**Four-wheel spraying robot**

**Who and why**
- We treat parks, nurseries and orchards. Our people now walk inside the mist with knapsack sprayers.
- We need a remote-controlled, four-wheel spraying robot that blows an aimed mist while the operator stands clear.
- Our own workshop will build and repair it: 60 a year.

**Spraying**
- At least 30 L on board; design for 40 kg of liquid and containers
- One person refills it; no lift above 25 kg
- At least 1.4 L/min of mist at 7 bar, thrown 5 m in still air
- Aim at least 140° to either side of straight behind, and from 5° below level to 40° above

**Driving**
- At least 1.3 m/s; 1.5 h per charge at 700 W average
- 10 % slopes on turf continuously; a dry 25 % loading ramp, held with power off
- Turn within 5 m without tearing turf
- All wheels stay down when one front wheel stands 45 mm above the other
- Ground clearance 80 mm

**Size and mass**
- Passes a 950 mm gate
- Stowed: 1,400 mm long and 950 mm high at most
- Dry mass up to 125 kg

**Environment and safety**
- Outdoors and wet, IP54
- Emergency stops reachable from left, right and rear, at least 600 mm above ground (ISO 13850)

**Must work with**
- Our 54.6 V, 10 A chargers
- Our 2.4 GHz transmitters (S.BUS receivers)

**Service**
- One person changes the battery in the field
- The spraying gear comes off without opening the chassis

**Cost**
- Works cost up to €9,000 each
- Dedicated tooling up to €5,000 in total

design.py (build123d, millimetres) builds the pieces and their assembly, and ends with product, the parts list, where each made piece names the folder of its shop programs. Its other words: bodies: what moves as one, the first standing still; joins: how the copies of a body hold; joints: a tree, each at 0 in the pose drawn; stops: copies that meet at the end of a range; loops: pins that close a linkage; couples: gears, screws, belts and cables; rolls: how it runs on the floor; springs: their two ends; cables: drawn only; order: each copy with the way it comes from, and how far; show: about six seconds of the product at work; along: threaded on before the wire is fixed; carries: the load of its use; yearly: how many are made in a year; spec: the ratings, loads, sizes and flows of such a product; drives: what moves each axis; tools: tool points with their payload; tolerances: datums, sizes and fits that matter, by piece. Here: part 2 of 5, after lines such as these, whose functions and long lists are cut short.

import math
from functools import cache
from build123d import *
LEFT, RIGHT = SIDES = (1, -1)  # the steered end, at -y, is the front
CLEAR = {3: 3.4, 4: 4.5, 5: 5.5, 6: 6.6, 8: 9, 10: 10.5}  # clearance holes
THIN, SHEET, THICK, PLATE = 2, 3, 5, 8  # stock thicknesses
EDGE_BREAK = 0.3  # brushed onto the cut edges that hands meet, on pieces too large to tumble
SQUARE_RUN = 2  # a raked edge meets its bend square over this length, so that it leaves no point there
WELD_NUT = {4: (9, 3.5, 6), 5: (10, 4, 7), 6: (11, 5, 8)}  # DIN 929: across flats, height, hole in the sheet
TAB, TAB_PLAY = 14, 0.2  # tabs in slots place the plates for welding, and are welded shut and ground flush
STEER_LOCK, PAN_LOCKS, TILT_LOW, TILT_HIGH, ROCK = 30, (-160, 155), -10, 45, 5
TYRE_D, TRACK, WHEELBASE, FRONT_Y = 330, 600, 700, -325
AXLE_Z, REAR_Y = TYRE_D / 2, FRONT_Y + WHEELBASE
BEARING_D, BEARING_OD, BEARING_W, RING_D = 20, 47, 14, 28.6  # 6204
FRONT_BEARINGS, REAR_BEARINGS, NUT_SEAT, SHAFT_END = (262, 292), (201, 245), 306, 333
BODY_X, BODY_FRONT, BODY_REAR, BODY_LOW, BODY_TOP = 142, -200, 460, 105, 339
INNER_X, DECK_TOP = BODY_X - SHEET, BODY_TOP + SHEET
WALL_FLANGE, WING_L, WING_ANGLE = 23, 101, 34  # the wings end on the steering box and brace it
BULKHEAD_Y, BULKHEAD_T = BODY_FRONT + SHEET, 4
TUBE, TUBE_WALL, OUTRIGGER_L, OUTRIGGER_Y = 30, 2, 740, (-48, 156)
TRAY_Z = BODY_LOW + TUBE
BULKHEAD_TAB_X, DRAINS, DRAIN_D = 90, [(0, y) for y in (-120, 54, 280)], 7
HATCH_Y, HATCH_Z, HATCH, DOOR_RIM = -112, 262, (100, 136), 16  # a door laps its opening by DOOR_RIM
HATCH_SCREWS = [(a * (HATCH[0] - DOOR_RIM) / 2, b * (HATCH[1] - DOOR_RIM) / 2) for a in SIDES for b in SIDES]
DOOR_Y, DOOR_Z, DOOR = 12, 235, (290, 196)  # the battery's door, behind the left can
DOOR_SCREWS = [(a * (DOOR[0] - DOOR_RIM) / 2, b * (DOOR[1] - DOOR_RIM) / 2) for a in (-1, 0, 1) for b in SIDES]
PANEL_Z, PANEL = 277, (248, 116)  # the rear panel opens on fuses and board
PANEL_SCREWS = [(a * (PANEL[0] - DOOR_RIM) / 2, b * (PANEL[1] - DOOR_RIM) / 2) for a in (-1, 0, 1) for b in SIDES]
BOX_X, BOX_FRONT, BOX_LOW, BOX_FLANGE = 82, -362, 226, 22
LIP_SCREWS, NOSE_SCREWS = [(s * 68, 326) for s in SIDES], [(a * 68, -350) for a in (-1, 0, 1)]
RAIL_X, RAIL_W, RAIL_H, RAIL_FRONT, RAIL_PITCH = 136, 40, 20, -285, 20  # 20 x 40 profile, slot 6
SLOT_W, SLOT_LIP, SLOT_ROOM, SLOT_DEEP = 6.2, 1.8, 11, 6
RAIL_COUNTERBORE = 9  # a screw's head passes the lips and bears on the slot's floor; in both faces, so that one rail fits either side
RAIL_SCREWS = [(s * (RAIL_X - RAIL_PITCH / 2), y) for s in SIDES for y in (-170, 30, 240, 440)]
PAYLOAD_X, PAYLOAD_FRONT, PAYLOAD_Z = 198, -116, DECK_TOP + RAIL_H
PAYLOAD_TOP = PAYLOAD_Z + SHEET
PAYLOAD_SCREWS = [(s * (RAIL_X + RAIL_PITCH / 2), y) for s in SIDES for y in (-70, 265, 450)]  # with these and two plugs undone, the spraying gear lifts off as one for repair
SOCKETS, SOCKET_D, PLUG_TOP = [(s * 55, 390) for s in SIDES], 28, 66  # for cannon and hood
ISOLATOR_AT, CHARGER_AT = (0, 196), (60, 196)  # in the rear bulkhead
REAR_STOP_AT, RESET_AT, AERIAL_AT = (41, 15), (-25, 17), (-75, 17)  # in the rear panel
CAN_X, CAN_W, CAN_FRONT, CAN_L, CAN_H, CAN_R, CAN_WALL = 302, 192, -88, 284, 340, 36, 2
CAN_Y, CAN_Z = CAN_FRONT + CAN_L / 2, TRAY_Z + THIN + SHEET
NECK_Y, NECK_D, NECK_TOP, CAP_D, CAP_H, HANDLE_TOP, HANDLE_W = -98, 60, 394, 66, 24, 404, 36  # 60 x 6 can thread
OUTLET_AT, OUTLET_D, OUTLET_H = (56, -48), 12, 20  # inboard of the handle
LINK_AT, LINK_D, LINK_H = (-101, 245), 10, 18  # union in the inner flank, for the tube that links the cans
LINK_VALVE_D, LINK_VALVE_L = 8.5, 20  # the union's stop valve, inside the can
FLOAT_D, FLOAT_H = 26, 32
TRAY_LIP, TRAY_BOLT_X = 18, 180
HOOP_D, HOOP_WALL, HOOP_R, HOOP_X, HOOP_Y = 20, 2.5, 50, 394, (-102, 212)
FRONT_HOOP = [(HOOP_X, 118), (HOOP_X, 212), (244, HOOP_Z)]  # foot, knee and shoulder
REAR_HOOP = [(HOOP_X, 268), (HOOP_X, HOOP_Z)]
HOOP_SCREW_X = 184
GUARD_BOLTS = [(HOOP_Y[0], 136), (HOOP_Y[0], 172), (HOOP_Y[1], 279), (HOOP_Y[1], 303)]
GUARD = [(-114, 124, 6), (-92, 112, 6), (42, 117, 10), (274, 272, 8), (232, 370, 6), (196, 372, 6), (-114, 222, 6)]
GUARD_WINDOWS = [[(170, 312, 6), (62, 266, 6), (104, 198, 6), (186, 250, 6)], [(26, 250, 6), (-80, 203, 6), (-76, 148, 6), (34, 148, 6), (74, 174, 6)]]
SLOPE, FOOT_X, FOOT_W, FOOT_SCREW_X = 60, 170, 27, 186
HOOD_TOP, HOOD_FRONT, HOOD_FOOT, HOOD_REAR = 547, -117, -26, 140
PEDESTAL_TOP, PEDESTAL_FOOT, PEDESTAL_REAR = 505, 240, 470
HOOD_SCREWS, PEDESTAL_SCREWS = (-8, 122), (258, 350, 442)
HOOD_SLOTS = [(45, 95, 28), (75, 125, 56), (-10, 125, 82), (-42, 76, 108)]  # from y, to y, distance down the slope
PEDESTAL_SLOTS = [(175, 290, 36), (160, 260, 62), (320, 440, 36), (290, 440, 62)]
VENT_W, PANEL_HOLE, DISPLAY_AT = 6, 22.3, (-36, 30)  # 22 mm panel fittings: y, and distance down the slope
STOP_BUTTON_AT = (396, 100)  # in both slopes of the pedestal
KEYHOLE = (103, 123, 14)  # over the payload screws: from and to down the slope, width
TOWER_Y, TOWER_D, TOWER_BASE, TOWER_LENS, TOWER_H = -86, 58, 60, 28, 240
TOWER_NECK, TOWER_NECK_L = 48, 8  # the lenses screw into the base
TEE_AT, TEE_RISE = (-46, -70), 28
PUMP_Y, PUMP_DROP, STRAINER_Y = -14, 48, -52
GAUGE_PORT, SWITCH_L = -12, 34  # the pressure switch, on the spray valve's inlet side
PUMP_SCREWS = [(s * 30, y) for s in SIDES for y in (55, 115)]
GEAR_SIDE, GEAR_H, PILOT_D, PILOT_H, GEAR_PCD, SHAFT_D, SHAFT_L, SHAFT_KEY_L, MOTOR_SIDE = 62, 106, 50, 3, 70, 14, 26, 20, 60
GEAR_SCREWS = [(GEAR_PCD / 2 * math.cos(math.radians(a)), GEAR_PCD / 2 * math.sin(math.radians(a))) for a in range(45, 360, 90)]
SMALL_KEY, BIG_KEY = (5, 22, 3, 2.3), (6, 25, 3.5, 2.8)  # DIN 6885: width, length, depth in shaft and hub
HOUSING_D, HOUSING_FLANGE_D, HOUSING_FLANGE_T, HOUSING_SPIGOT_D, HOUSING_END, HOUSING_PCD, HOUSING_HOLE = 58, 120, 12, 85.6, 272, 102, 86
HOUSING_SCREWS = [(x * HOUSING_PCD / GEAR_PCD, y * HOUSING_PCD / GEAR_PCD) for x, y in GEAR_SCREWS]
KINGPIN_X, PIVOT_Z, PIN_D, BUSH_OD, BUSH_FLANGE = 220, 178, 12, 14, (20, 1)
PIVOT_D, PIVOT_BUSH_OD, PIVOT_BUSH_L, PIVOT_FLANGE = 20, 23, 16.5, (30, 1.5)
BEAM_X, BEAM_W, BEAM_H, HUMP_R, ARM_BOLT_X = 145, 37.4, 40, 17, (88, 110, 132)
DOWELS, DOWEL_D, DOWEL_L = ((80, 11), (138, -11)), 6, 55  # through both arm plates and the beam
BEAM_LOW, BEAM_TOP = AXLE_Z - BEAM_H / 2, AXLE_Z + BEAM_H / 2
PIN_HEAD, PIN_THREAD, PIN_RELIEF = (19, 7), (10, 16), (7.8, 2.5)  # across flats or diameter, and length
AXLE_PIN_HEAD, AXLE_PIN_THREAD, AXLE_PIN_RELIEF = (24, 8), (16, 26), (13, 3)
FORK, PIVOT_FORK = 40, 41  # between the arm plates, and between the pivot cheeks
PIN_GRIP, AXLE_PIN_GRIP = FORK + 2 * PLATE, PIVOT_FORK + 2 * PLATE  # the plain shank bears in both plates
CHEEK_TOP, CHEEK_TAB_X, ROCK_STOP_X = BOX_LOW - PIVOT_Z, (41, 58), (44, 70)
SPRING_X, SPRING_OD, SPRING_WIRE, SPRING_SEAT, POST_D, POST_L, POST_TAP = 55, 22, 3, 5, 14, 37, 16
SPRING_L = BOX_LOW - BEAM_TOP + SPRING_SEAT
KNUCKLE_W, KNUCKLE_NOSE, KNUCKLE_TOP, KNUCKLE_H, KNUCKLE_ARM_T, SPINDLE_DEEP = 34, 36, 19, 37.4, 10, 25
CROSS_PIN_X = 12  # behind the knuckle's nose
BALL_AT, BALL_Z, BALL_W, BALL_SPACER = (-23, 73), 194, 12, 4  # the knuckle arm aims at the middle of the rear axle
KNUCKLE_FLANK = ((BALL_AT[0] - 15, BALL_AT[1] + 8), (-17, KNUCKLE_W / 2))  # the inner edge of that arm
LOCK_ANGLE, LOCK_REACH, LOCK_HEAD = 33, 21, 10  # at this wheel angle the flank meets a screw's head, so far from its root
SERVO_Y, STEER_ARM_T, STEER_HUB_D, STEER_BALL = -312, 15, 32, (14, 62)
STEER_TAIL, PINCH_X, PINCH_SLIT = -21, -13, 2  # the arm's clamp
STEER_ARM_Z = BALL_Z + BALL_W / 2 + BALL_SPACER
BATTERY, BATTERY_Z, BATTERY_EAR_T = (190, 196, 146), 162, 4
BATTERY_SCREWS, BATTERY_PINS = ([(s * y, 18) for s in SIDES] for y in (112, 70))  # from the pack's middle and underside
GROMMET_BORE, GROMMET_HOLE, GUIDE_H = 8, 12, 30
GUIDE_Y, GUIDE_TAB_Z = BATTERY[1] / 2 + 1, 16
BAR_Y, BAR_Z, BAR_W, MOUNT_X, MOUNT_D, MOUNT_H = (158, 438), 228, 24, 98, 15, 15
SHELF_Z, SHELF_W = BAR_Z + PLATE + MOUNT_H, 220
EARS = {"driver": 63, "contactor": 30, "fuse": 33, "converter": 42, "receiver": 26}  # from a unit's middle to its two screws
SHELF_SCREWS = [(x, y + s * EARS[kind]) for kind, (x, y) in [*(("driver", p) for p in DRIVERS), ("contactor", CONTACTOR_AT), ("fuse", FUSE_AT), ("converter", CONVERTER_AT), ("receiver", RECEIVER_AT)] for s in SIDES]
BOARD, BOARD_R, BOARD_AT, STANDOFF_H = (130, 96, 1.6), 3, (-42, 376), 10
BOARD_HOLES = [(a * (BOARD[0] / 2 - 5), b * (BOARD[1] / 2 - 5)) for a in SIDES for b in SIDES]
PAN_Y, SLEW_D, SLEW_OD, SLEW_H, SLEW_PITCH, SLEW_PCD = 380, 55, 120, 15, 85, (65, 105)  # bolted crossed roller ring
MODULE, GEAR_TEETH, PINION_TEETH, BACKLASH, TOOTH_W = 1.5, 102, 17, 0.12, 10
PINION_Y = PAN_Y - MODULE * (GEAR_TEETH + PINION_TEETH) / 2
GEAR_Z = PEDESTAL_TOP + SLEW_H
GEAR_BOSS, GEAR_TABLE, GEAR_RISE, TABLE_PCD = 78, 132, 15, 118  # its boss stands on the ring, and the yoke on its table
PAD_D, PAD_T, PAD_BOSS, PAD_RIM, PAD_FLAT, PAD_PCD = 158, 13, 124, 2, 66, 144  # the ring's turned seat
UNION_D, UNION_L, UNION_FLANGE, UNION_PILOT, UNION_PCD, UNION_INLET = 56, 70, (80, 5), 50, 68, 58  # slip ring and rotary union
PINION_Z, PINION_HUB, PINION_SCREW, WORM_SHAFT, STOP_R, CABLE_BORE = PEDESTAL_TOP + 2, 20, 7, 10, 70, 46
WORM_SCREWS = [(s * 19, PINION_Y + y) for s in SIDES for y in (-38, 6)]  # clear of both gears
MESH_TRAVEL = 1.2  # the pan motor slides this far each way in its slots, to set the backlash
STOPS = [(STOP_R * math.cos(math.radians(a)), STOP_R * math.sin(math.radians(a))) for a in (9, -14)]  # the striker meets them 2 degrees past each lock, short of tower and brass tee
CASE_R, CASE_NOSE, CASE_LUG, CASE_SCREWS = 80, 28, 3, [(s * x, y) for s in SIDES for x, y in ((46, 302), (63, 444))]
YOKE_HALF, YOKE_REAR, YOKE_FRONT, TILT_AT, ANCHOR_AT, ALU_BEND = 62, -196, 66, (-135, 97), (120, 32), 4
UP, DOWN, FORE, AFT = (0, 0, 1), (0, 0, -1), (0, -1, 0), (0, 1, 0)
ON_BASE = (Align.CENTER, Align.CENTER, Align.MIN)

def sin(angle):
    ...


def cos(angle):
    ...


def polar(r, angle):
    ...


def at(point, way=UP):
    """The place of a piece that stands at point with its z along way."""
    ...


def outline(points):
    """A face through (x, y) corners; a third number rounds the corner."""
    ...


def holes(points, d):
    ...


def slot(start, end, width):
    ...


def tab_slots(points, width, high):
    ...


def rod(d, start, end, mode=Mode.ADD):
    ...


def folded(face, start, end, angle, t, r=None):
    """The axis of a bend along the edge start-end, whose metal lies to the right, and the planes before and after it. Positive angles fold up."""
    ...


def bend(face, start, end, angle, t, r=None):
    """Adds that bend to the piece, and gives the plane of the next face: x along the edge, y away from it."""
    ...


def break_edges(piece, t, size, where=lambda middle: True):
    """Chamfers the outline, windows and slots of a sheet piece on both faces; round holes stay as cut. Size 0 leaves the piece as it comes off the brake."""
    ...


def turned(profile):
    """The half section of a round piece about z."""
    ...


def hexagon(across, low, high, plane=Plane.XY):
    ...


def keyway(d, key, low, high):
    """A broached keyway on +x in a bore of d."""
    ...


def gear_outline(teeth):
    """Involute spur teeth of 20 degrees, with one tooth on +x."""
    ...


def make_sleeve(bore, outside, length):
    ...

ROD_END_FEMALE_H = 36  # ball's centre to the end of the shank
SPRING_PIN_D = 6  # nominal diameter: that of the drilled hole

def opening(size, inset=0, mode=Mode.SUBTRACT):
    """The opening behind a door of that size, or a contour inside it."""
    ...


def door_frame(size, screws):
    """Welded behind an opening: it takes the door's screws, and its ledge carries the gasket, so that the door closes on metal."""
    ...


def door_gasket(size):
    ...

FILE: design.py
@cache
def make_floor(edge=EDGE_BREAK):
    with BuildPart() as floor:
        with BuildSketch():
            add(outline([(-BODY_X, BULKHEAD_Y), (BODY_X, BULKHEAD_Y), (BODY_X, BODY_REAR), (-BODY_X, BODY_REAR)]))
            holes(DRAINS, DRAIN_D)
            for y, t in ((BULKHEAD_Y, BULKHEAD_T), (BODY_REAR, SHEET)):
                tab_slots([(s * BULKHEAD_TAB_X, y) for s in SIDES], TAB, 2 * t)
        extrude(amount=THIN)
        break_edges(floor, THIN, edge)
    return floor.part


def bulkhead_tabs():
    with Locations(*[(s * BULKHEAD_TAB_X, BODY_LOW) for s in SIDES]):
        Rectangle(TAB, 2 * THIN)


@cache
def make_front_bulkhead():
    way, sill = MOTOR_SIDE / 2 + 16, BOX_LOW + 36  # the steering motor's way
    with BuildPart() as plate:
        with BuildSketch():
            add(outline([(-INNER_X, BODY_LOW), (INNER_X, BODY_LOW), (INNER_X, BODY_TOP), (way, BODY_TOP), (way, sill, 8), (-way, sill, 8), (-way, BODY_TOP), (-INNER_X, BODY_TOP)]))
            bulkhead_tabs()
        extrude(amount=BULKHEAD_T)
    return plate.part


@cache
def make_rear_bulkhead():
    with BuildPart() as plate:
        with BuildSketch():
            add(outline([(-INNER_X, BODY_LOW), (INNER_X, BODY_LOW), (INNER_X, BODY_TOP), (-INNER_X, BODY_TOP)]))
            with Locations((0, PANEL_Z)):
                opening(PANEL)
                holes(PANEL_SCREWS, CLEAR[4])
            holes([ISOLATOR_AT, CHARGER_AT], PANEL_HOLE)
            bulkhead_tabs()
        extrude(amount=SHEET)
    return plate.part


@cache
def make_rear_panel():
    with BuildPart() as panel:
        with BuildSketch():
            RectangleRounded(*PANEL, 5)
            holes(PANEL_SCREWS, CLEAR[4])
            holes([REAR_STOP_AT, RESET_AT], PANEL_HOLE)
            holes([AERIAL_AT], 8.4)
        extrude(amount=THIN)
    return panel.part


@cache
def make_panel_frame():
    return door_frame(PANEL, PANEL_SCREWS)


@cache
def make_panel_gasket():
    return door_gasket(PANEL)


@cache
def make_outrigger():
    with BuildPart() as tube:
        with BuildSketch(Plane.YZ):
            RectangleRounded(TUBE, TUBE, 2 * TUBE_WALL)
            RectangleRounded(TUBE - 2 * TUBE_WALL, TUBE - 2 * TUBE_WALL, TUBE_WALL, mode=Mode.SUBTRACT)
        extrude(amount=OUTRIGGER_L / 2, both=True)
        with Locations(*[(s * TRAY_BOLT_X, 0) for s in SIDES]):
            Hole(CLEAR[6] / 2)
    return tube.part


@cache
def make_axle_pad():
    front, rear, low, top = -HOUSING_FLANGE_D / 2, BODY_REAR - SHEET - REAR_Y, BODY_LOW - AXLE_Z, BAR_Z - AXLE_Z
    with BuildPart() as pad:  # leads the wheel's moment into floor, bulkhead and shelf bar
        with BuildSketch():
            add(outline([(front, low), (rear, low), (rear, top), (30, top, 8), (front, 40, 20)]))
            holes([(0, 0)], HOUSING_HOLE)
            holes(HOUSING_SCREWS, 8)
        extrude(amount=PLATE)
    return pad.part


TRAY_BACK, TRAY_EAR = -BATTERY[0] / 2 - 2, BATTERY[0] / 2 - BATTERY_EAR_T  # the faces that the pack's far end and its ears meet


@cache
def make_battery_tray():
    bed, half, far, near = Plane.XY.offset(-SHEET), GUIDE_Y - SHEET, TRAY_BACK + SHEET, BATTERY[0] / 2
    high, knee, leg, foot = GUIDE_H - SHEET, TRAY_EAR - 2 * SHEET, BATTERY_Z - 2 * SHEET - TRAY_Z, OUTRIGGER_Y[1] + 10 - DOOR_Y
    with BuildPart() as tray:  # the pack slides in along -x on z = 0
        with BuildSketch(bed):
            edge = [(far, half - 8), (far + 6, half), (knee, half), (near, half - 8)]
            add(outline([*edge, *((x, -y) for x, y in edge[::-1])]))
            RectangleRounded(130, 130, 15, mode=Mode.SUBTRACT)
        extrude(amount=SHEET)
        with BuildSketch(bend(bed, (far, 8 - half), (far, half - 8), 90, SHEET)):  # takes the pack's pins
            add(outline([(8 - half, 0), (half - 8, 0), (half - 8, high, 4), (8 - half, high, 4)]))
            holes([(y, z - SHEET) for y, z in BATTERY_PINS], GROMMET_HOLE)
        extrude(amount=SHEET)
        with BuildSketch(bend(bed, (near, half - 8), (near, 8 - half), -90, SHEET)):  # stands on both outriggers
            add(outline([(half - 8, 0), (half - 8, leg, 3), (-foot, leg, 3), (-foot, 9, 3), (8 - half, 9, 2), (8 - half, 0)]))
        extrude(amount=SHEET)
        for s in SIDES:
            guide = bend(bed, *[(x, s * half) for x in (far + 6, knee)[::s]], 90, SHEET)
            with BuildSketch(guide):
                add(outline([(s * knee, 0), (s * knee, high), (-s * INNER_X, high), (-s * INNER_X, 3), (s * (far + 6), 3, 2), (s * (far + 6), 0)]))
                with Locations((-s * INNER_X, GUIDE_TAB_Z - SHEET)):
                    Rectangle(2 * SHEET, TAB)
            extrude(amount=SHEET)
            with BuildSketch(bend(guide, *[(s * knee, z) for z in (high, 4)[::s]], -90, SHEET)):
                add(outline([(-s * 4, 0), (-s * high, 0), (-s * high, 16, 4), (-s * 4, 16, 4)]))
                holes([(-s * (z - SHEET), y - GUIDE_Y - 2 * SHEET) for y, z in BATTERY_SCREWS[:1]], WELD_NUT[6][2])
            extrude(amount=SHEET)
    return tray.part


@cache
def make_shelf_bar():
    with BuildPart() as bar:
        with BuildSketch():
            Rectangle(2 * INNER_X, BAR_W)
            Rectangle(2 * BODY_X, TAB)
            holes([(s * MOUNT_X, 0) for s in SIDES], 4)
        extrude(amount=PLATE)
    return bar.part


def door_leaf(size, screws):
    with BuildPart() as leaf:
        with BuildSketch():
            RectangleRounded(*size, 5)
            holes(screws, CLEAR[4])
        extrude(amount=THIN)
    return leaf.part


@cache
def make_battery_door():
    return door_leaf(DOOR, DOOR_SCREWS)


@cache
def make_door_frame():
    with BuildPart() as frame:  # notched for the front shelf bar
        add(door_frame(DOOR, DOOR_SCREWS))
        with Locations((BAR_Y[0] - DOOR_Y, BAR_Z + PLATE / 2 - DOOR_Z)):
            Box(BAR_W + 1, PLATE + 1, THICK, align=ON_BASE, mode=Mode.SUBTRACT)
    return frame.part


@cache
def make_door_gasket():
    return door_gasket(DOOR)


@cache
def make_hatch():
    return door_leaf(HATCH, HATCH_SCREWS)


@cache
def make_hatch_frame():
    return door_frame(HATCH, HATCH_SCREWS)


@cache
def make_hatch_gasket():
    return door_gasket(HATCH)


@cache
def make_steering_box():
    half, high = BOX_X - 2 * SHEET, BODY_TOP - BOX_LOW - 2 * SHEET
    with BuildPart() as box:
        with BuildSketch():
            add(outline([(-half, BOX_FRONT), (half, BOX_FRONT), (half, BULKHEAD_Y), (-half, BULKHEAD_Y)]))
            holes([(0, SERVO_Y)], PILOT_D + 0.3)
            holes([(x, SERVO_Y + y) for x, y in GEAR_SCREWS], CLEAR[5])
            holes([(s * SPRING_X, FRONT_Y) for s in SIDES], CLEAR[6])
            tab_slots([(s * x, FRONT_Y - end * (PIVOT_FORK + PLATE) / 2) for end, x in zip(SIDES, CHEEK_TAB_X) for s in SIDES], TAB, PLATE)
        extrude(amount=SHEET)
        for s in SIDES:
            with BuildSketch(bend(Plane.XY, *[(s * half, y) for y in (BULKHEAD_Y, BOX_FRONT)[::s]], 90, SHEET)):
                add(outline([(-s * BULKHEAD_Y, 0), (-s * BOX_FRONT, 0), (-s * BOX_FRONT, high, 2 * SHEET), (-s * BULKHEAD_Y, high)]))
            extrude(amount=SHEET)
    return box.part


@cache
def make_box_front():
    half, low, top = BOX_X - SHEET, BOX_LOW + SHEET, BODY_TOP - 2 * SHEET
    with BuildPart() as plate:  # welded all round into the box; z forward, y up
        with BuildSketch():
            add(outline([(-half, low, SHEET), (half, low, SHEET), (half, top), (-half, top)]))
            holes(LIP_SCREWS, WELD_NUT[4][2])
        extrude(amount=SHEET)
        with BuildSketch(bend(Plane.XY, (-half, top), (half, top), -90, SHEET)):
            Rectangle(2 * half, BOX_FLANGE, align=(Align.CENTER, Align.MIN))
            with Locations((0, SERVO_Y - GEAR_SIDE / 2 - 1 - BOX_FRONT - 2 * SHEET)):  # the servo drops in past it
                RectangleRounded(GEAR_SIDE + 10, BOX_FLANGE, SHEET, align=(Align.CENTER, Align.MIN), mode=Mode.SUBTRACT)
            holes([(x, y - BOX_FRONT - 2 * SHEET) for x, y in NOSE_SCREWS], WELD_NUT[4][2])
        extrude(amount=SHEET)
    return plate.part


@cache
def make_post_pad():
    with BuildPart() as pad:  # bridges both cheeks over spring post and rock stop
        with BuildSketch():
            RectangleRounded(40, 60, 4)
            holes([(0, 0)], CLEAR[6])
        extrude(amount=PLATE)
    return pad.part


def cheek(half, tab_x):
    with BuildPart() as plate:
        with BuildSketch():
            add(outline([*half, *((-p[0], *p[1:]) for p in half[::-1])]))
            with Locations((0, CHEEK_TOP)):
                RectangleRounded(2 * BOX_X, BOX_X, 2 * SHEET, align=(Align.CENTER, Align.MIN), mode=Mode.SUBTRACT)
            with Locations(*[(s * tab_x, CHEEK_TOP) for s in SIDES]):
                Rectangle(TAB, 2 * SHEET)
            holes([(0, 0)], PIVOT_D)
        extrude(amount=PLATE)
    return plate.part


@cache
def make_front_cheek():
    return cheek([(16, -24, 16), (56, CHEEK_TOP)], CHEEK_TAB_X[0])


@cache
def make_rear_cheek():
    wide, top, gap, sill = BOX_X - 1, CHEEK_TOP + SHEET, ROCK_STOP_X[0], STEER_ARM_Z - PIVOT_Z - 4
    return cheek([(24, -24, 16), (wide, 10, 10), (wide, top), (gap, top), (gap, sill, 6)], CHEEK_TAB_X[1])  # it reaches under the box's sides, and the steering arm swings in its gap


@cache
def make_rock_stop():
    land = [(x, (BEAM_TOP - PIVOT_Z + x * sin(ROCK)) / cos(ROCK)) for x in ROCK_STOP_X]
    with BuildPart() as stop:  # the rocked beam lies flat on its land: 22 MPa under the 3.5 kN of a lifted wheel
        extrude(outline([*land, *((x, CHEEK_TOP) for x in ROCK_STOP_X[::-1])]), PLATE)
    return stop.part


@cache
def make_deck(edge=EDGE_BREAK):
    nose, root = BOX_FRONT + ALU_BEND, BODY_TOP - ALU_BEND
    half = [(BOX_X, nose), (BOX_X, BODY_FRONT - WING_L * cos(WING_ANGLE) - 6, 3), (BODY_X, BODY_FRONT, 10), (BODY_X, BODY_REAR, 4)]
    with BuildPart() as deck:
        with BuildSketch():
            add(outline([*half, *((-p[0], *p[1:]) for p in half[::-1])]))
            holes(RAIL_SCREWS, CLEAR[5])
            holes(NOSE_SCREWS, CLEAR[4])
            holes(SOCKETS, SOCKET_D + 0.4)
        extrude(amount=SHEET)
        with BuildSketch(bend(Plane.XY, (BOX_X, nose), (-BOX_X, nose), -90, SHEET, ALU_BEND)):
            add(outline([(-BOX_X, 0), (BOX_X, 0), (BOX_X, 16, 2), (-BOX_X, 16, 2)]))
            holes([(x, root - z) for x, z in LIP_SCREWS], CLEAR[4])
        extrude(amount=SHEET)
        break_edges(deck, SHEET, edge)
    return deck.part


def rail_section():
    with BuildSketch() as section:
        Rectangle(RAIL_W, RAIL_H)
        chamfer(section.vertices(), 1)
        mouths = [Location((a * RAIL_PITCH / 2, b * RAIL_H / 2), 90 - b * 90) for a in SIDES for b in SIDES] + [Location((a * RAIL_W / 2, 0), -a * 90) for a in SIDES]
        half = [(SLOT_W / 2, 1), (SLOT_W / 2, -SLOT_LIP), (SLOT_ROOM / 2, -SLOT_LIP), (SLOT_ROOM / 2, -3.2), (2.8, -SLOT_DEEP)]
        with Locations(*mouths):
            add(outline([*half, *((-x, y) for x, y in half[::-1])]), mode=Mode.SUBTRACT)
        Rectangle(5.4, 12, mode=Mode.SUBTRACT)
    return section.sketch


RAIL_L = BODY_REAR - RAIL_FRONT
RAIL_HOLES = [(x - RAIL_X, y - RAIL_FRONT) for x, y in RAIL_SCREWS if x > 0]


@cache
def make_rail():
    with BuildPart() as rail:
        extrude(rail_section(), RAIL_L)
        chamfer([edge for end in rail.faces().filter_by(Axis.Z) for edge in end.outer_wire().edges()], EDGE_BREAK)
        with Locations(*[at((x, s * RAIL_H / 2, z), (0, s, 0)) for x, z in RAIL_HOLES for s in SIDES]):
            CounterBoreHole(CLEAR[5] / 2, RAIL_COUNTERBORE / 2, SLOT_DEEP)
    return rail.part


@cache
def make_payload_plate(edge=EDGE_BREAK):
    with BuildPart() as plate:
        with BuildSketch():
            add(outline([(-PAYLOAD_X, PAYLOAD_FRONT, 8), (PAYLOAD_X, PAYLOAD_FRONT, 8), (PAYLOAD_X, PEDESTAL_REAR, 8), (-PAYLOAD_X, PEDESTAL_REAR, 8)]))
            with Locations((0, 50), (0, 320)):
                RectangleRounded(200, 240, 20, mode=Mode.SUBTRACT)
            holes([p for p in RAIL_SCREWS if p[1] > PAYLOAD_FRONT], 12)
            holes(PAYLOAD_SCREWS, CLEAR[5])
            holes([(s * FOOT_SCREW_X, y) for s in SIDES for y in (*HOOD_SCREWS, *PEDESTAL_SCREWS)], WELD_NUT[5][2])
            holes([(s * HOOP_SCREW_X, y) for s in SIDES for y in HOOP_Y], WELD_NUT[6][2])
        extrude(amount=SHEET)
        break_edges(plate, SHEET, edge)
    return plate.part


# Front axle and steering

def beam_outline():
    low, top = BEAM_LOW - PIVOT_Z, BEAM_TOP - PIVOT_Z
    return outline([(-BEAM_X, low, 2), (BEAM_X, low, 2), (BEAM_X, top, 2), (30, top, 12), (10, HUMP_R, 16), (-10, HUMP_R, 16), (-30, top, 12), (-BEAM_X, top, 2)])


@cache
def make_axle_beam():
    with BuildPart() as beam:  # z along the pivot, y up
        extrude(beam_outline(), BEAM_W)
        Hole(PIVOT_BUSH_OD / 2)
        with Locations(Plane((0, BEAM_TOP - PIVOT_Z, BEAM_W / 2), x_dir=(1, 0, 0), z_dir=AFT)):
            with Locations(*[(s * x, 0) for s in SIDES for x in ARM_BOLT_X]):
                Hole(CLEAR[8] / 2)
            with Locations(*[(s * x, y) for s in SIDES for x, y in DOWELS]):
                Hole(DOWEL_D / 2)
            with Locations(*[(s * SPRING_X, 0) for s in SIDES]):
                Hole(SPRING_OD / 2 + 0.5, SPRING_SEAT)
    return beam.part


def lock_stop():
    """Where the lock stop stands, from the left kingpin."""
    tip, root = (Vector(p) for p in KNUCKLE_FLANK)
    along = (tip - root).normalized()
    x, y, _ = (root + along * LOCK_REACH + along.rotate(Axis.Z, 90) * LOCK_HEAD / 2).rotate(Axis.Z, LOCK_ANGLE)
    return round(x, 1), round(y, 1)


@cache
def make_kingpin_arm():
    inner = ARM_BOLT_X[0] - KINGPIN_X - 14
    with BuildPart() as arm:
        with BuildSketch():
            add(outline([(inner, -19, 5), (-70, -19, 40), (-30, -24, 40), (18, -15, 13), (18, 15, 13), (-30, 24, 40), (-70, 19, 40), (inner, 19, 5)]))
            holes([(x - KINGPIN_X, 0) for x in ARM_BOLT_X], CLEAR[8])
            holes([(x - KINGPIN_X, y) for x, y in DOWELS], DOWEL_D + 0.02)
            holes([lock_stop()], 6)
            holes([(0, 0)], PIN_D)
        extrude(amount=PLATE)
    return arm.part


def shoulder_pin(d, grip, thread, relief):
    return [(0, 0), (d - 0.03, 0), (d - 0.03, -grip, 0.5), (relief[0], -grip), (relief[0], -grip - relief[1]), (thread[0], -grip - relief[1]), (thread[0], -grip - thread[1], 1), (0, -grip - thread[1])]


PIVOT_PIN, AXLE_PIN = shoulder_pin(PIN_D, PIN_GRIP, PIN_THREAD, PIN_RELIEF), shoulder_pin(PIVOT_D, AXLE_PIN_GRIP, AXLE_PIN_THREAD, AXLE_PIN_RELIEF)


@cache
def make_axle_pin():
    with BuildPart() as pin:
        hexagon(AXLE_PIN_HEAD[0], 0, AXLE_PIN_HEAD[1])
        revolve(turned(AXLE_PIN))
    return pin.part


@cache
def make_pivot_pin():
    with BuildPart() as pin:
        hexagon(PIN_HEAD[0], 0, PIN_HEAD[1])
        revolve(turned(PIVOT_PIN))
    return pin.part


def knuckle_outline(side):
    half, (x, y) = KNUCKLE_W / 2, BALL_AT
    corners = [(-17, -half, 10), (KNUCKLE_NOSE, -half, 2), (KNUCKLE_NOSE, half, 2), (8, half, 10), (x + 8, y + 12, 9), (*KNUCKLE_FLANK[0], 9), (*KNUCKLE_FLANK[1], 20)]
    return outline([(side * x, y, r) for x, y, r in corners])


def knuckle(side):
    with BuildPart() as part:
        extrude(Pos(0, 0, KNUCKLE_TOP - KNUCKLE_H) * knuckle_outline(side), KNUCKLE_H)
        with Locations((0, KNUCKLE_W / 2 + 1, KNUCKLE_TOP - KNUCKLE_ARM_T)):
            Box(120, 100, KNUCKLE_H, align=(Align.CENTER, Align.MIN, Align.MAX), mode=Mode.SUBTRACT)
        Hole(BUSH_OD / 2)
        with Locations((side * BALL_AT[0], BALL_AT[1])):
            Hole(4)
        rod(BEARING_D, (side * KNUCKLE_NOSE, 0, 0), (side * (KNUCKLE_NOSE - SPINDLE_DEEP), 0, 0), Mode.SUBTRACT)
        rod(SPRING_PIN_D, *((side * (KNUCKLE_NOSE - CROSS_PIN_X), y, 0) for y in (-KNUCKLE_W / 2, KNUCKLE_W / 2)), Mode.SUBTRACT)
    return part.part


@cache
def make_knuckle_left():
    return knuckle(LEFT)


@cache
def make_knuckle_right():
    return knuckle(RIGHT)


SPINDLE_X = KINGPIN_X + KNUCKLE_NOSE
SPINDLE = [(0, 1 - SPINDLE_DEEP), (BEARING_D + 0.05, 1 - SPINDLE_DEEP, 1), (BEARING_D + 0.05, 0), (27, 0, 0.5), (27, FRONT_BEARINGS[0] - SPINDLE_X, 0.5), (BEARING_D, FRONT_BEARINGS[0] - SPINDLE_X),
           (BEARING_D, NUT_SEAT - 3 - SPINDLE_X, 0.8), (16, NUT_SEAT - 3 - SPINDLE_X), (16, SHAFT_END - SPINDLE_X, 1.5), (0, SHAFT_END - SPINDLE_X)]


@cache
def make_spindle():
    with BuildPart() as spindle:
        revolve(turned(SPINDLE))
        rod(SPRING_PIN_D, (BEARING_D, 0, -CROSS_PIN_X), (-BEARING_D, 0, -CROSS_PIN_X), Mode.SUBTRACT)
    return spindle.part


POST = [(0, 0), (POST_D, 0, 0.5), (POST_D, POST_L, 1.5), (0, POST_L)]


@cache
def make_spring_post():
    with BuildPart() as post:  # guides the spring, and stays 3 clear of the rocked beam
        revolve(turned(POST))
        Hole(3, POST_TAP)
        Hole(2.5, POST_TAP + 3)
    return post.part


@cache
def make_axle_spring():
    return make_sleeve(SPRING_OD - 2 * SPRING_WIRE, SPRING_OD, SPRING_L)  # the coil as the sleeve that it fills


def steering_arm_outline():
    y, x = STEER_BALL
    half = [(STEER_TAIL, STEER_HUB_D / 2, 2), (10, STEER_HUB_D / 2, 10), (20, 13, 10), (38, 13, 10), (x - 8, y + 12, 8), (x + 12, y + 12, 8)]
    return outline([*half, *((u, -v, r) for u, v, r in half[::-1])])


@cache
def make_steering_arm():
    y, x = STEER_BALL
    with BuildPart() as arm:
        with BuildSketch():
            add(steering_arm_outline())
            holes([(0, 0)], SHAFT_D + 0.02)
            holes([(x, s * y) for s in SIDES], 8)
        extrude(amount=STEER_ARM_T)
        keyway(SHAFT_D, SMALL_KEY, 0, STEER_ARM_T)
        for d, side in ((CLEAR[8], LEFT), (8, RIGHT)):  # the pinch screw clamps it on the shaft with some 55 N m, and the key clocks it
            rod(d, (PINCH_X, 0, STEER_ARM_T / 2), (PINCH_X, side * STEER_HUB_D, STEER_ARM_T / 2), Mode.SUBTRACT)
        Box(-STEER_TAIL, PINCH_SLIT, STEER_ARM_T, align=(Align.MAX, Align.CENTER, Align.MIN), mode=Mode.SUBTRACT)
    return arm.part


def arm_ball(side, steer):
    return Vector(0, SERVO_Y, BALL_Z) + Vector(side * STEER_BALL[0], STEER_BALL[1]).rotate(Axis.Z, steer)


def knuckle_ball(side, angle):
    return Vector(side * KINGPIN_X, FRONT_Y, BALL_Z) + Vector(side * BALL_AT[0], BALL_AT[1]).rotate(Axis.Z, angle)


TIE_L = (knuckle_ball(LEFT, 0) - arm_ball(LEFT, 0)).length
TIE_BAR = round(TIE_L - 2 * ROD_END_FEMALE_H + 26)


def wheel_angle(side, steer):
    """How far the tie rod turns that wheel."""
    pin = Vector(side * KINGPIN_X, FRONT_Y, BALL_Z)
    reach, arm = arm_ball(side, steer) - pin, math.hypot(*BALL_AT)
    spread = math.degrees(math.acos((reach.length ** 2 + arm ** 2 - TIE_L ** 2) / (2 * reach.length * arm)))
    return math.degrees(math.atan2(reach.Y, reach.X) - math.atan2(BALL_AT[1], side * BALL_AT[0])) - side * spread


# Cans, trays and guards

@cache
def make_can_left():
    with BuildPart() as room:
        with BuildSketch(Plane.XY.offset(CAN_WALL)):
            RectangleRounded(CAN_W - 2 * CAN_WALL, CAN_L - 2 * CAN_WALL, CAN_R - CAN_WALL)
        extrude(amount=CAN_H - 2 * CAN_WALL)
        fillet(room.edges().group_by(Axis.Z)[-1], CAN_R - 6 - CAN_WALL)
        fillet(room.edges().group_by(Axis.Z)[0], 14 - CAN_WALL)
    with BuildPart() as handle:
        with BuildSketch(Plane.YZ):
            add(outline([(-80, CAN_H - 10), (116, CAN_H - 10), (106, HANDLE_TOP - 8, 34), (20, HANDLE_TOP, 200), (-50, HANDLE_TOP, 26)]))
            slot((-8, HANDLE_TOP - 32), (52, HANDLE_TOP - 34), 22)
        extrude(amount=HANDLE_W / 2, both=True)
        fillet([e for e in handle.edges() if abs(abs(e.center().X) - HANDLE_W / 2) < 0.01 and e.center().Z > CAN_H], 8)
    with BuildPart() as can:
        with BuildSketch():
            RectangleRounded(CAN_W, CAN_L, CAN_R)
        extrude(amount=CAN_H)
        fillet(can.edges().group_by(Axis.Z)[-1], CAN_R - 6)
        fillet(can.edges().group_by(Axis.Z)[0], 14)
        add(handle.part)
        with Locations((0, NECK_Y)):
            add(Solid.revolve(turned([(0, CAN_H - 12), (80, CAN_H - 12), (78, CAN_H + 8), (NECK_D + 4, CAN_H + 24), (NECK_D, CAN_H + 26), (NECK_D, NECK_TOP), (0, NECK_TOP)]), 360, Axis.Z))
        with BuildSketch(Plane.YZ):  # raised shield and ribs on both flanks
            add(outline([(-92, 288, 12), (-92, 218, 12), (0, 198, 160), (92, 218, 12), (92, 288, 12)]))
            with Locations((-60, 105), (0, 100), (60, 105)):
                SlotOverall(150, 30, rotation=90)
        extrude(amount=CAN_W / 2 + 1.5, both=True)
        add(room.part, mode=Mode.SUBTRACT)
        rod(NECK_D - 8, (0, NECK_Y, CAN_H - 30), (0, NECK_Y, NECK_TOP), Mode.SUBTRACT)
        rod(OUTLET_D, *((-OUTLET_AT[0], OUTLET_AT[1], z) for z in (CAN_H - 10, CAN_H)), Mode.SUBTRACT)
        rod(LINK_D, (0, *LINK_AT), (-CAN_W, *LINK_AT), Mode.SUBTRACT)
    return can.part


@cache
def make_can_right():
    return mirror(make_can_left(), Plane.YZ)


@cache
def make_can_outlet():
    foot = 8 - CAN_H
    with BuildPart() as outlet:  # push-in bulkhead on its dip tube; in an empty can the float in its foot valve seats, and the pump draws on the other
        revolve(turned([(6, foot), (FLOAT_D, foot, 2), (FLOAT_D, foot + FLOAT_H, 2), (8, foot + FLOAT_H), (8, -10), (OUTLET_D, -10), (OUTLET_D, 0), (13, 0), (13, OUTLET_H, 1), (6, OUTLET_H)]))
        with BuildSketch(Plane.XY, Plane.XY.offset(-CAN_WALL - 6)):  # hexagon and back nut
            RegularPolygon(7.5, 6, major_radius=False)
            Circle(3, mode=Mode.SUBTRACT)
        extrude(amount=6)
    return outlet.part


@cache
def make_can_union():
    with BuildPart() as union:  # self-sealing push-in bulkhead, below the liquid's level: the link tube holds its valve open both ways, and it shuts when the tube is pulled
        revolve(turned([(4, -LINK_VALVE_L), (LINK_VALVE_D, -LINK_VALVE_L, 0.5), (LINK_VALVE_D, -9), (LINK_D, -9), (LINK_D, 0), (11, 0), (11, LINK_H, 1), (4, LINK_H)]))
        with BuildSketch(Plane.XY, Plane.XY.offset(-CAN_WALL - 5)):  # hexagon and back nut
            RegularPolygon(6.5, 6, major_radius=False)
            Circle(2, mode=Mode.SUBTRACT)
        extrude(amount=5)
    return union.part


@cache
def make_can_cap():
    with BuildPart() as cap:  # its seal lies on z = 0
        revolve(turned([(0, 3), (CAP_D, 3, 2), (CAP_D, 3 - CAP_H), (NECK_D, 3 - CAP_H), (NECK_D, 0), (0, 0)]))
        with Locations((0, 0, 3 - CAP_H)):
            with PolarLocations(CAP_D / 2, 8):
                Box(2, 3, CAP_H - 4, align=ON_BASE)
        Hole(1)  # vent
    return cap.part


@cache
def make_can_tray():
    x, y, ear = CAN_W / 2 + 1, CAN_L / 2 - 1, OUTRIGGER_Y[1] - CAN_Y
    reach, inner = TRAY_BOLT_X - CAN_X - 12, ear - TUBE / 2 - 3
    half = [(x, y), (-x, y, 4), (-x, ear + TUBE / 2, 3), (reach, ear + TUBE / 2, 5), (reach, ear - TUBE / 2, 5), (3 - x, ear - TUBE / 2), (3 - x, inner), (-x, inner)]
    with BuildPart() as tray:
        with BuildSketch():
            add(outline([*half, *((p[0], -p[1], *p[2:]) for p in half[::-1])]))
            holes([(TRAY_BOLT_X - CAN_X, s * ear) for s in SIDES], CLEAR[6])
            RectangleRounded(100, 130, 15, mode=Mode.SUBTRACT)
        extrude(amount=THIN)
        for start, end, reach in (((x, y - 5), (x, 5 - y), y - 5), ((-x, -inner), (-x, inner), inner), ((5 - x, y), (x - 5, y), x - 5), ((x - 5, -y), (5 - x, -y), x - 5)):
            with BuildSketch(bend(Plane.XY, start, end, 90, THIN)):
                add(outline([(-reach, 0), (reach, 0), (reach, TRAY_LIP, 5), (-reach, TRAY_LIP, 5)]))
            extrude(amount=THIN)
    return tray.part


@cache
def make_can_pad():
    with BuildPart() as pad:
        with BuildSketch():
            RectangleRounded(CAN_W - 12, CAN_L - 16, 25)
            RectangleRounded(110, 150, 15, mode=Mode.SUBTRACT)
        extrude(amount=SHEET)
    return pad.part


def hoop_corners(half):
    return [*half, *((-x, z) for x, z in half[::-1])]


def hoop_holes(y):
    """Where each hole enters a hoop, and its way."""
    return [((s * HOOP_SCREW_X, 0, PAYLOAD_TOP + HOOP_D), DOWN) for s in SIDES] + [((s * (HOOP_X + HOOP_D / 2), 0, z), (-s, 0, 0)) for s in SIDES for at_y, z in GUARD_BOLTS if at_y == y]


def hoop(half, y):
    with BuildPart() as tube:
        with BuildLine(Plane.XZ) as path:
            FilletPolyline(hoop_corners(half), radius=HOOP_R)
        with BuildSketch(Plane((half[0][0], 0, half[0][1]))):
            Circle(HOOP_D / 2)
            Circle(HOOP_D / 2 - HOOP_WALL, mode=Mode.SUBTRACT)
        sweep(path=path.wire())
        for point, way in hoop_holes(y):
            rod(CLEAR[6], Vector(point) - Vector(way), Vector(point) + Vector(way) * (HOOP_D + 1), Mode.SUBTRACT)
    return tube.part

@cache
def make_front_hoop():
    return hoop(FRONT_HOOP, HOOP_Y[0])


@cache
def make_rear_hoop():
    return hoop(REAR_HOOP, HOOP_Y[1])


@cache
def make_side_guard(edge=EDGE_BREAK):
    with BuildPart() as guard:
        with BuildSketch():
            add(outline(GUARD))
            for window in GUARD_WINDOWS:
                add(outline(window), mode=Mode.SUBTRACT)
            holes(GUARD_BOLTS, CLEAR[6])
        extrude(amount=SHEET)
        break_edges(guard, SHEET, edge)
    return guard.part


# Hood and pedestal

def saddle(top, t):
    """The plane of a saddle's top, its half width and the length of its slopes."""
    slope = (top - t - PAYLOAD_TOP - 3 * t * (1 - cos(SLOPE))) / sin(SLOPE)
    return Plane.XY.offset(top - t), FOOT_X - 3 * t * sin(SLOPE) - slope * cos(SLOPE), slope


def saddle_side(s, top, t, edge, front, vents, screws, fitting=None, keyholes=()):
    """One slope with its foot. edge: from y to y along the top; front: the corners down its front edge, the last at the foot."""
    plane, half, slope = saddle(top, t)
    side = bend(plane, *[(s * half, y) for y in edge[::-s]], -SLOPE, t)
    with BuildSketch(side) as face:
        add(outline([(-s * y, *rest) for y, *rest in [(edge[0], 0), *front[:-1], (front[-1], slope - SQUARE_RUN, 4), (front[-1], slope), (edge[1], slope), (edge[1], 0)]]))
        for start, end, down in vents:
            slot((-s * start, down), (-s * end, down), VENT_W)
        if fitting:
            holes([(-s * fitting[0], fitting[1])], PANEL_HOLE)
        for y in keyholes:
            slot(*((-s * y, down) for down in KEYHOLE[:2]), KEYHOLE[2])
    extrude(face.sketch, t)
    first, last = sorted((-s * front[-1], -s * edge[1]))
    with BuildSketch(bend(side, (first, slope), (last, slope), SLOPE, t)) as foot:
        add(outline([(first, 0), (last, 0), (last, FOOT_W, 5), (first, FOOT_W, 5)]))
        holes([(-s * y, FOOT_SCREW_X - FOOT_X) for y in screws], CLEAR[5])
    extrude(foot.sketch, t)


@cache
def make_hood(edge=EDGE_BREAK):
    plane, half, _ = saddle(HOOD_TOP, THIN)
    with BuildPart() as hood:
        with BuildSketch(plane):
            add(outline([(-half, HOOD_FRONT), (half, HOOD_FRONT), (half, HOOD_REAR), (-half, HOOD_REAR)]))
            holes([(0, TOWER_Y)], PANEL_HOLE)
            holes([TEE_AT], 14.4)
            holes(PUMP_SCREWS, CLEAR[5])
        extrude(amount=THIN)
        for s in SIDES:
            saddle_side(s, HOOD_TOP, THIN, (HOOD_FRONT, HOOD_REAR), [(HOOD_FRONT, SQUARE_RUN, 4), HOOD_FOOT], HOOD_SLOTS, HOOD_SCREWS, s == RIGHT and DISPLAY_AT)
        break_edges(hood, THIN, edge)
    return hood.part


def on_slope(side, top, t, fitting):
    """The outside of a saddle where a 22 mm fitting sits."""
    plane, half, _ = saddle(top, t)
    slope = folded(plane, (side * half, side), (side * half, -side), -SLOPE, t)[2]
    return slope.location * Pos(-side * fitting[0], fitting[1], t)


@cache
def make_pedestal(edge=EDGE_BREAK):
    plane, half, _ = saddle(PEDESTAL_TOP, SHEET)
    front = HOOD_REAR + 2
    with BuildPart() as pedestal:
        with BuildSketch(plane):
            add(outline([(-half, front), (half, front), (half, PEDESTAL_REAR), (-half, PEDESTAL_REAR)]))
            with Locations((0, PAN_Y)):
                Circle(PAD_BOSS / 2 + 0.25, mode=Mode.SUBTRACT)
                holes(PAD_SCREWS, CLEAR[5])
                holes(STOPS, CLEAR[8])
                holes([(-STOP_R, 0)], CLEAR[8])
            for (x, y), width in (((0, PINION_Y), 16), *((p, CLEAR[5]) for p in WORM_SCREWS)):
                slot((x, y - MESH_TRAVEL), (x, y + MESH_TRAVEL), width)
            holes(CASE_SCREWS, WELD_NUT[4][2])
        extrude(amount=SHEET)
        for s in SIDES:
            saddle_side(s, PEDESTAL_TOP, SHEET, (front, PEDESTAL_REAR), [(front, 108, 8), (PEDESTAL_FOOT - 6, 120, 8), PEDESTAL_FOOT],
                        PEDESTAL_SLOTS, PEDESTAL_SCREWS, STOP_BUTTON_AT, [y for _, y in PAYLOAD_SCREWS[-2:]])
        break_edges(pedestal, SHEET, edge)
    return pedestal.part


RING_SCREWS = [polar(SLEW_PCD[1] / 2, 22.5 + a) for a in range(0, 360, 45)]
PAD_SCREWS, TABLE_SCREWS, UNION_SCREWS = ([polar(pcd / 2, a) for a in range(45, 360, 90)] for pcd in (PAD_PCD, TABLE_PCD, UNION_PCD))
PAD_SEAT, PAD_DRAIN = PAD_T + SHEET, (0, UNION_FLANGE[0] / 2 + 2.5)
PAD = [(UNION_PILOT + 0.1, 0, 0.5), (PAD_D, 0, 0.5), (PAD_D, PAD_T, 0.5), (PAD_BOSS, PAD_T), (PAD_BOSS, PAD_SEAT + PAD_RIM, 0.5), (SLEW_OD + 0.06, PAD_SEAT + PAD_RIM, 0.3), (SLEW_OD + 0.06, PAD_SEAT),
       (SLEW_PITCH + 6, PAD_SEAT), (SLEW_PITCH + 6, PAD_T - 3), (UNION_PILOT + 0.1, PAD_T - 3)]


@cache
def make_ring_pad():
    with BuildPart() as pad:  # screwed under the pedestal's top; its boss comes through, and seats and centres the slewing ring
        revolve(turned(PAD))
        with Locations((0, -PAD_FLAT)):
            Box(PAD_D, PAD_D, PAD_T, align=(Align.CENTER, Align.MAX, Align.MIN), mode=Mode.SUBTRACT)  # room for the pan motor
        for d, points in ((4, [*UNION_SCREWS, PAD_DRAIN]), (5, [*RING_SCREWS, *PAD_SCREWS]), (8, [*STOPS, (-STOP_R, 0)])):
            with Locations(*points):
                Hole(d / 2)
    return pad.part


# Bought units on the hood, and the liquid circuit

def panel_stem(length):
    """The M22 barrel of a panel fitting, and what stands behind it."""
    rod(22, (0, 0, 0), (0, 0, -13))
    rod(19, (0, 0, -13), (0, 0, -length))


@cache
def make_tower_base():
    with BuildPart() as base:
        revolve(turned([(0, 0), (TOWER_D + 4, 0), (TOWER_D + 4, 4, 1), (TOWER_D + 2, 4), (TOWER_D + 2, TOWER_BASE, 1), (0, TOWER_BASE)]))
        rod(TOWER_NECK, (0, 0, TOWER_BASE), (0, 0, TOWER_BASE - TOWER_NECK_L - 2), Mode.SUBTRACT)
        panel_stem(14)
    return base.part


@cache
def make_tower_lenses():
    r, top = TOWER_D / 2, TOWER_H - TOWER_BASE
    with BuildPart() as lenses:  # two tiers under the buzzer's cover
        Cylinder(r, top, align=ON_BASE)
        fillet(lenses.edges().sort_by(Axis.Z)[-1], 4)
        for z in (TOWER_LENS, 2 * TOWER_LENS):
            revolve(Plane.XZ * outline([(r + 1, z - 2), (r - 1, z), (r + 1, z + 2)]), mode=Mode.SUBTRACT)
        rod(TOWER_NECK, (0, 0, 0), (0, 0, -TOWER_NECK_L))
    return lenses.part


@cache
def make_display():
    with BuildPart() as meter:
        Box(42, 48, 4, align=ON_BASE)
        fillet(meter.edges().filter_by(Axis.Z), 3)
        add(Pos(0, 0, 3) * make_display_glass(), mode=Mode.SUBTRACT)
        panel_stem(24)
    return meter.part


@cache
def make_display_glass():
    with BuildPart() as glass:
        Box(32, 36, 1, align=ON_BASE)
    return glass.part


@cache
def make_isolator():
    with BuildPart() as switch:
        revolve(turned([(0, 0), (36, 0), (36, 14, 3), (0, 14)]))
        Box(34, 9, 28, align=ON_BASE)
        panel_stem(36)
    return switch.part


@cache
def make_charge_socket():
    with BuildPart() as socket:  # with its cap on
        revolve(turned([(0, 0), (30, 0), (30, 3), (25, 3), (25, 16, 2), (0, 16)]))
        panel_stem(24)
    return socket.part


@cache
def make_reset_button():
    with BuildPart() as button:  # under its rubber boot
        revolve(turned([(0, 0), (29, 0), (29, 8, 1), (22, 8), (22, 12, 2), (0, 12)]))
        panel_stem(30)
    return button.part


@cache
def make_aerial():
    with BuildPart() as aerial:
        revolve(turned([(0, -12), (8, -12), (8, 0), (13, 0), (13, 26, 2), (0, 26)]))
        rod(9, (0, 0, 19), (0, 50, 19))
    return aerial.part


@cache
def make_outlet_tee():
    with BuildPart() as tee:  # the branch points to +y, the upper port is plugged
        revolve(turned([(0, -24), (13, -24), (13, -12), (14, -12), (14, 0), (17, 0), (17, 50), (0, 50)]))
        hexagon(19, 0, 8)
        hexagon(19, 48, 56)
        rod(20, (0, 0, TEE_RISE), (0, 44, TEE_RISE))
        hexagon(24, 44, 66, Plane((0, 0, TEE_RISE), x_dir=(1, 0, 0), z_dir=AFT))
        rod(14, (0, 54, TEE_RISE), (0, 66, TEE_RISE), Mode.SUBTRACT)
        rod(6, (0, 0, TEE_RISE), (0, 54, TEE_RISE), Mode.SUBTRACT)
        rod(6, (0, 0, -24), (0, 0, TEE_RISE + 4), Mode.SUBTRACT)
    return tee.part


COUPLER_L = 140


@cache
def make_quick_coupling():
    with BuildPart() as coupling:
        revolve(turned([(6, -10), (14, -10), (14, 0), (12, 0), (12, 38), (20, 38), (20, 70), (26, 70, 2), (26, 104, 2), (16, 104), (14, COUPLER_L), (6, COUPLER_L)]))
        with BuildSketch(Plane.XY, Plane.XY.offset(38)):
            RegularPolygon(10.5, 6, major_radius=False)
            Circle(3, mode=Mode.SUBTRACT)
        extrude(amount=9)
    return coupling.part


@cache
def make_pump():
    with BuildPart() as pump:  # hangs by its foot, z = 0; head at y = 0 with the inlet in front and the outlet below
        with Locations((0, 26, -PUMP_DROP)):
            Box(72, 52, 72)
        fillet(pump.edges().filter_by(Axis.Y), 14)
        rod(64, (0, 52, -PUMP_DROP), (0, 148, -PUMP_DROP))
        with Locations((0, sum(y for _, y in PUMP_SCREWS) / 4 - PUMP_Y, 0)):
            Box(76, 80, 10, align=(Align.CENTER, Align.CENTER, Align.MAX))
            Box(30, 80, 20, align=(Align.CENTER, Align.CENTER, Align.MAX))
        with Locations(*[(x, y - PUMP_Y) for x, y in PUMP_SCREWS]):
            Hole(2.5, 10)
        rod(18, (0, 0, -PUMP_DROP), (0, 12, -PUMP_DROP), Mode.SUBTRACT)
        rod(18, (0, 26, -PUMP_DROP - 36), (0, 26, -PUMP_DROP - 24), Mode.SUBTRACT)
        rod(8, (0, 0, -PUMP_DROP), (0, 30, -PUMP_DROP), Mode.SUBTRACT)
        rod(8, (0, 26, -PUMP_DROP), (0, 26, -PUMP_DROP - 30), Mode.SUBTRACT)
    return pump.part


@cache
def make_strainer():
    reach = PUMP_Y - STRAINER_Y
    with BuildPart() as strainer:  # inlet below, outlet to +y
        revolve(turned([(0, -42), (26, -42), (50, -24), (50, 24, 6), (0, 24)]))
        rod(24, (0, 0, 0), (0, reach, 0))
        rod(18, (0, reach, 0), (0, reach + 10, 0))
        rod(44, (0, 0, -20), (0, 0, 18), Mode.SUBTRACT)
        rod(8, (0, 0, 0), (0, reach + 10, 0), Mode.SUBTRACT)
        rod(8, (0, 0, 0), (0, 0, -42), Mode.SUBTRACT)
        rod(18, (0, 0, -42), (0, 0, -30), Mode.SUBTRACT)
    return strainer.part


@cache
def make_suction_nipple():
    with BuildPart() as nipple:
        hexagon(24, -14, 0)
        rod(18, (0, 0, 0), (0, 0, 10))
        Hole(4)
        rod(14, (0, 0, -14), (0, 0, -4), Mode.SUBTRACT)
    return nipple.part


@cache
def make_suction_tee():
    with BuildPart() as tee:
        revolve(turned([(0, -26), (19, -26), (19, 0), (14, 0), (14, 8), (0, 8)]))
        rod(14, (-30, 0, -17), (30, 0, -17))
        rod(8, (-30, 0, -17), (30, 0, -17), Mode.SUBTRACT)
        rod(8, (0, 0, -17), (0, 0, 8), Mode.SUBTRACT)
    return tee.part


@cache
def make_spray_valve():
    with BuildPart() as valve:  # inlet up, outlet down, coil to +y
        Box(26, 26, 40, align=(Align.CENTER, Align.CENTER, Align.MAX))
        rod(18, (0, 0, 0), (0, 0, 10))
        rod(13, (0, 0, -40), (0, 0, -52))
        rod(30, (0, 13, -20), (0, 52, -20))
        Hole(3)
        rod(3, (0, 0, GAUGE_PORT), (13, 0, GAUGE_PORT), Mode.SUBTRACT)
        rod(10, (5, 0, GAUGE_PORT), (13, 0, GAUGE_PORT), Mode.SUBTRACT)
    return valve.part


@cache
def make_pressure_switch():
    with BuildPart() as switch:
        revolve(turned([(0, -7), (10, -7, 0.5), (10, 0), (16, 0), (16, SWITCH_L, 2), (0, SWITCH_L)]))
        hexagon(19, 0, 8)
    return switch.part


# Battery and electrics

BATTERY_SOCKET = (60, 104)


@cache
def make_battery():
    face = BATTERY[0] / 2
    with BuildPart() as pack:  # grip, socket and ears at +x, pins at -x
        Box(*BATTERY, align=ON_BASE)
        fillet(pack.edges().filter_by(Axis.X), 5)
        with BuildSketch(Plane.YZ.offset(face)):
            with Locations((0, BATTERY_SCREWS[0][1])):
                RectangleRounded(2 * BATTERY_SCREWS[0][0] + 14, 20, 4)
            holes(BATTERY_SCREWS, CLEAR[6])
        extrude(amount=-BATTERY_EAR_T)
        with BuildSketch(Plane.YZ.offset(face)):
            with Locations((-20, BATTERY_SOCKET[1])):
                SlotOverall(100, 30)
        extrude(amount=-24, mode=Mode.SUBTRACT)
        with Locations((face, *BATTERY_SOCKET)):
            Box(24, 12, 28, mode=Mode.SUBTRACT)
        with Locations(*[at((-face, *p), (-1, 0, 0)) for p in BATTERY_PINS]):
            add(Solid.revolve(turned([(0, 0), (GROMMET_BORE, 0), (GROMMET_BORE, 10, 2.5), (0, 10)]), 360, Axis.Z))
    return pack.part


@cache
def make_battery_plug():
    with BuildPart() as plug:  # keyed, a push fit, with its leads to +y
        Box(24, 12.06, 28)
        Box(22, 24, 34, align=(Align.MIN, Align.CENTER, Align.CENTER))
    return plug.part


@cache
def make_shelf():
    with BuildPart() as shelf:
        with BuildSketch():
            with Locations((0, sum(BAR_Y) / 2)):
                RectangleRounded(SHELF_W, BAR_Y[1] - BAR_Y[0] + 22, 6)
            holes([(s * MOUNT_X, y) for s in SIDES for y in BAR_Y], CLEAR[4])
            holes(SHELF_SCREWS, 4)
            holes([(BOARD_AT[0] + x, BOARD_AT[1] + y) for x, y in BOARD_HOLES], CLEAR[3])
        extrude(amount=THICK)
    return shelf.part


@cache
def make_boxed_unit(kind, width, length, high, corner=3):
    """A cased unit on a foot with two screw ears."""
    with BuildPart() as unit:
        with BuildSketch():
            RectangleRounded(min(width, 30), 2 * EARS[kind] + 12, 3)
            holes([(0, s * EARS[kind]) for s in SIDES], CLEAR[4])
        extrude(amount=3)
        with BuildSketch():
            RectangleRounded(width, length, corner)
        extrude(amount=high)
        if kind in ("driver", "converter"):
            with Locations((0, 0, high)):
                with GridLocations(6, 1, int(width // 6) - 1, 1):
                    Box(3, length, 10, mode=Mode.SUBTRACT)  # cooling fins
    return unit.part


@cache
def make_deck_socket():
    with BuildPart() as socket:  # keyed; the plug's ring screws onto M30 x 1.5
        revolve(turned([(0, -18), (24, -18), (24, -12), (SOCKET_D, -12), (SOCKET_D, 0), (38, 0), (38, 3), (30, 3), (30, 16), (0, 16)]))
    return socket.part


@cache
def make_deck_plug():
    with BuildPart() as plug:  # with its own cable clamp and seal
        revolve(turned([(30, 4), (37, 4, 1), (37, 22, 1), (33, 22), (33, 48, 3), (24, 48), (24, PLUG_TOP, 3), (0, PLUG_TOP), (0, 16), (30, 16)]))
    return plug.part


@cache
def make_control_board():
    with BuildPart() as board:
        with BuildSketch():
            RectangleRounded(BOARD[0], BOARD[1], BOARD_R)
            holes(BOARD_HOLES, 3.2)
        extrude(amount=BOARD[2])
    return board.part


# Pan

@cache
def make_slew_outer():
    mid, p = SLEW_H / 2, SLEW_PITCH + 0.5
    with BuildPart() as ring:
        revolve(turned([(p, 0), (SLEW_OD, 0, 0.7), (SLEW_OD, SLEW_H, 0.7), (p, SLEW_H), (p, mid + 4.2), (p + 8.4, mid), (p, mid - 4.2)]))
        with Locations((0, 0, SLEW_H)):
            with PolarLocations(SLEW_PCD[1] / 2, 8, 22.5):
                CounterBoreHole(CLEAR[5] / 2, 4.75, 5.4)
    return ring.part


@cache
def make_slew_inner():
    mid, p = SLEW_H / 2, SLEW_PITCH - 0.5
    with BuildPart() as ring:  # the row of rollers is one ridge
        revolve(turned([(SLEW_D, 0, 0.7), (p, 0), (p, mid - 4.2), (p + 0.5, mid - 4.2), (p + 8.9, mid), (p + 0.5, mid + 4.2), (p, mid + 4.2), (p, SLEW_H), (SLEW_D, SLEW_H, 0.7)]))
        with PolarLocations(SLEW_PCD[0] / 2, 8, 22.5):
            Hole(2.5)
    return ring.part


GEAR_BLANK = [(CABLE_BORE, -3, 1), (SLEW_D - 0.06, -3, 0.5), (SLEW_D - 0.06, 0), (GEAR_BOSS, 0), (GEAR_BOSS, 1), (MODULE * (GEAR_TEETH + 2), 1), (MODULE * (GEAR_TEETH + 2), 1 + TOOTH_W),
              (GEAR_TABLE, 1 + TOOTH_W), (GEAR_TABLE, GEAR_RISE, 0.5), (CABLE_BORE, GEAR_RISE, 1)]
PINION_H = GEAR_Z + 1 + TOOTH_W - PINION_Z
PINION_BLANK = [(WORM_SHAFT + 0.02, 0, 0.5), (PINION_HUB, 0, 0.5), (PINION_HUB, PINION_H - TOOTH_W), (MODULE * (PINION_TEETH + 2), PINION_H - TOOTH_W), (MODULE * (PINION_TEETH + 2), PINION_H), (WORM_SHAFT + 0.02, PINION_H, 0.5)]


def cut_teeth(teeth, low):
    with BuildSketch(Plane.XY.offset(low)) as gaps:
        Circle(MODULE * (teeth / 2 + 2))
        add(gear_outline(teeth), mode=Mode.SUBTRACT)
    extrude(gaps.sketch, TOOTH_W, mode=Mode.SUBTRACT)


@cache
def make_pan_gear():
    with BuildPart() as gear:
        revolve(turned(GEAR_BLANK))
        cut_teeth(GEAR_TEETH, 1)
        with PolarLocations(SLEW_PCD[0] / 2, 8, 22.5):
            Hole(CLEAR[5] / 2)
        with Locations((0, STOP_R), *TABLE_SCREWS):
            Hole(2.5)
    return gear.part


@cache
def make_pan_pinion():
    with BuildPart() as pinion:
        revolve(turned(PINION_BLANK))
        cut_teeth(PINION_TEETH, PINION_H - TOOTH_W)
        rod(5, (0, 0, PINION_SCREW), (PINION_HUB, 0, PINION_SCREW), Mode.SUBTRACT)
    return pinion.part


@cache
def make_pan_motor():
    with BuildPart() as motor:  # worm gearbox under z = 0, motor and encoder toward -y
        with Locations((0, -13, 0)):
            Box(50, 64, 42, align=(Align.CENTER, Align.CENTER, Align.MAX))
        fillet(motor.edges().filter_by(Axis.Z), 4)
        rod(15, (0, 0, 0), (0, 0, 2))
        rod(40, (0, -45, -22), (0, -112, -22))
        rod(34, (0, -112, -22), (0, -128, -22))
        rod(WORM_SHAFT + 0.1, (0, 0, 2), (0, 0, -30), Mode.SUBTRACT)
        with Locations(*[(x, y - PINION_Y) for x, y in WORM_SCREWS]):
            Hole(2.5, 9)
    return motor.part


@cache
def make_pan_motor_shaft():
    with BuildPart() as shaft:
        revolve(turned([(0, -30), (WORM_SHAFT, -30), (WORM_SHAFT, 27, 0.5), (0, 27)]))
        with Locations((WORM_SHAFT - 1, 0, 6)):
            Box(WORM_SHAFT, WORM_SHAFT, 21, align=ON_BASE, mode=Mode.SUBTRACT)  # flat
    return shaft.part


@cache
def make_home_sensor():
    with BuildPart() as sensor:  # M8 x 1, screwed in from below to 1 mm under the striker
        revolve(turned([(0, -32), (5, -32), (5, -24), (8, -24), (8, 10), (0, 10)]))
    return sensor.part
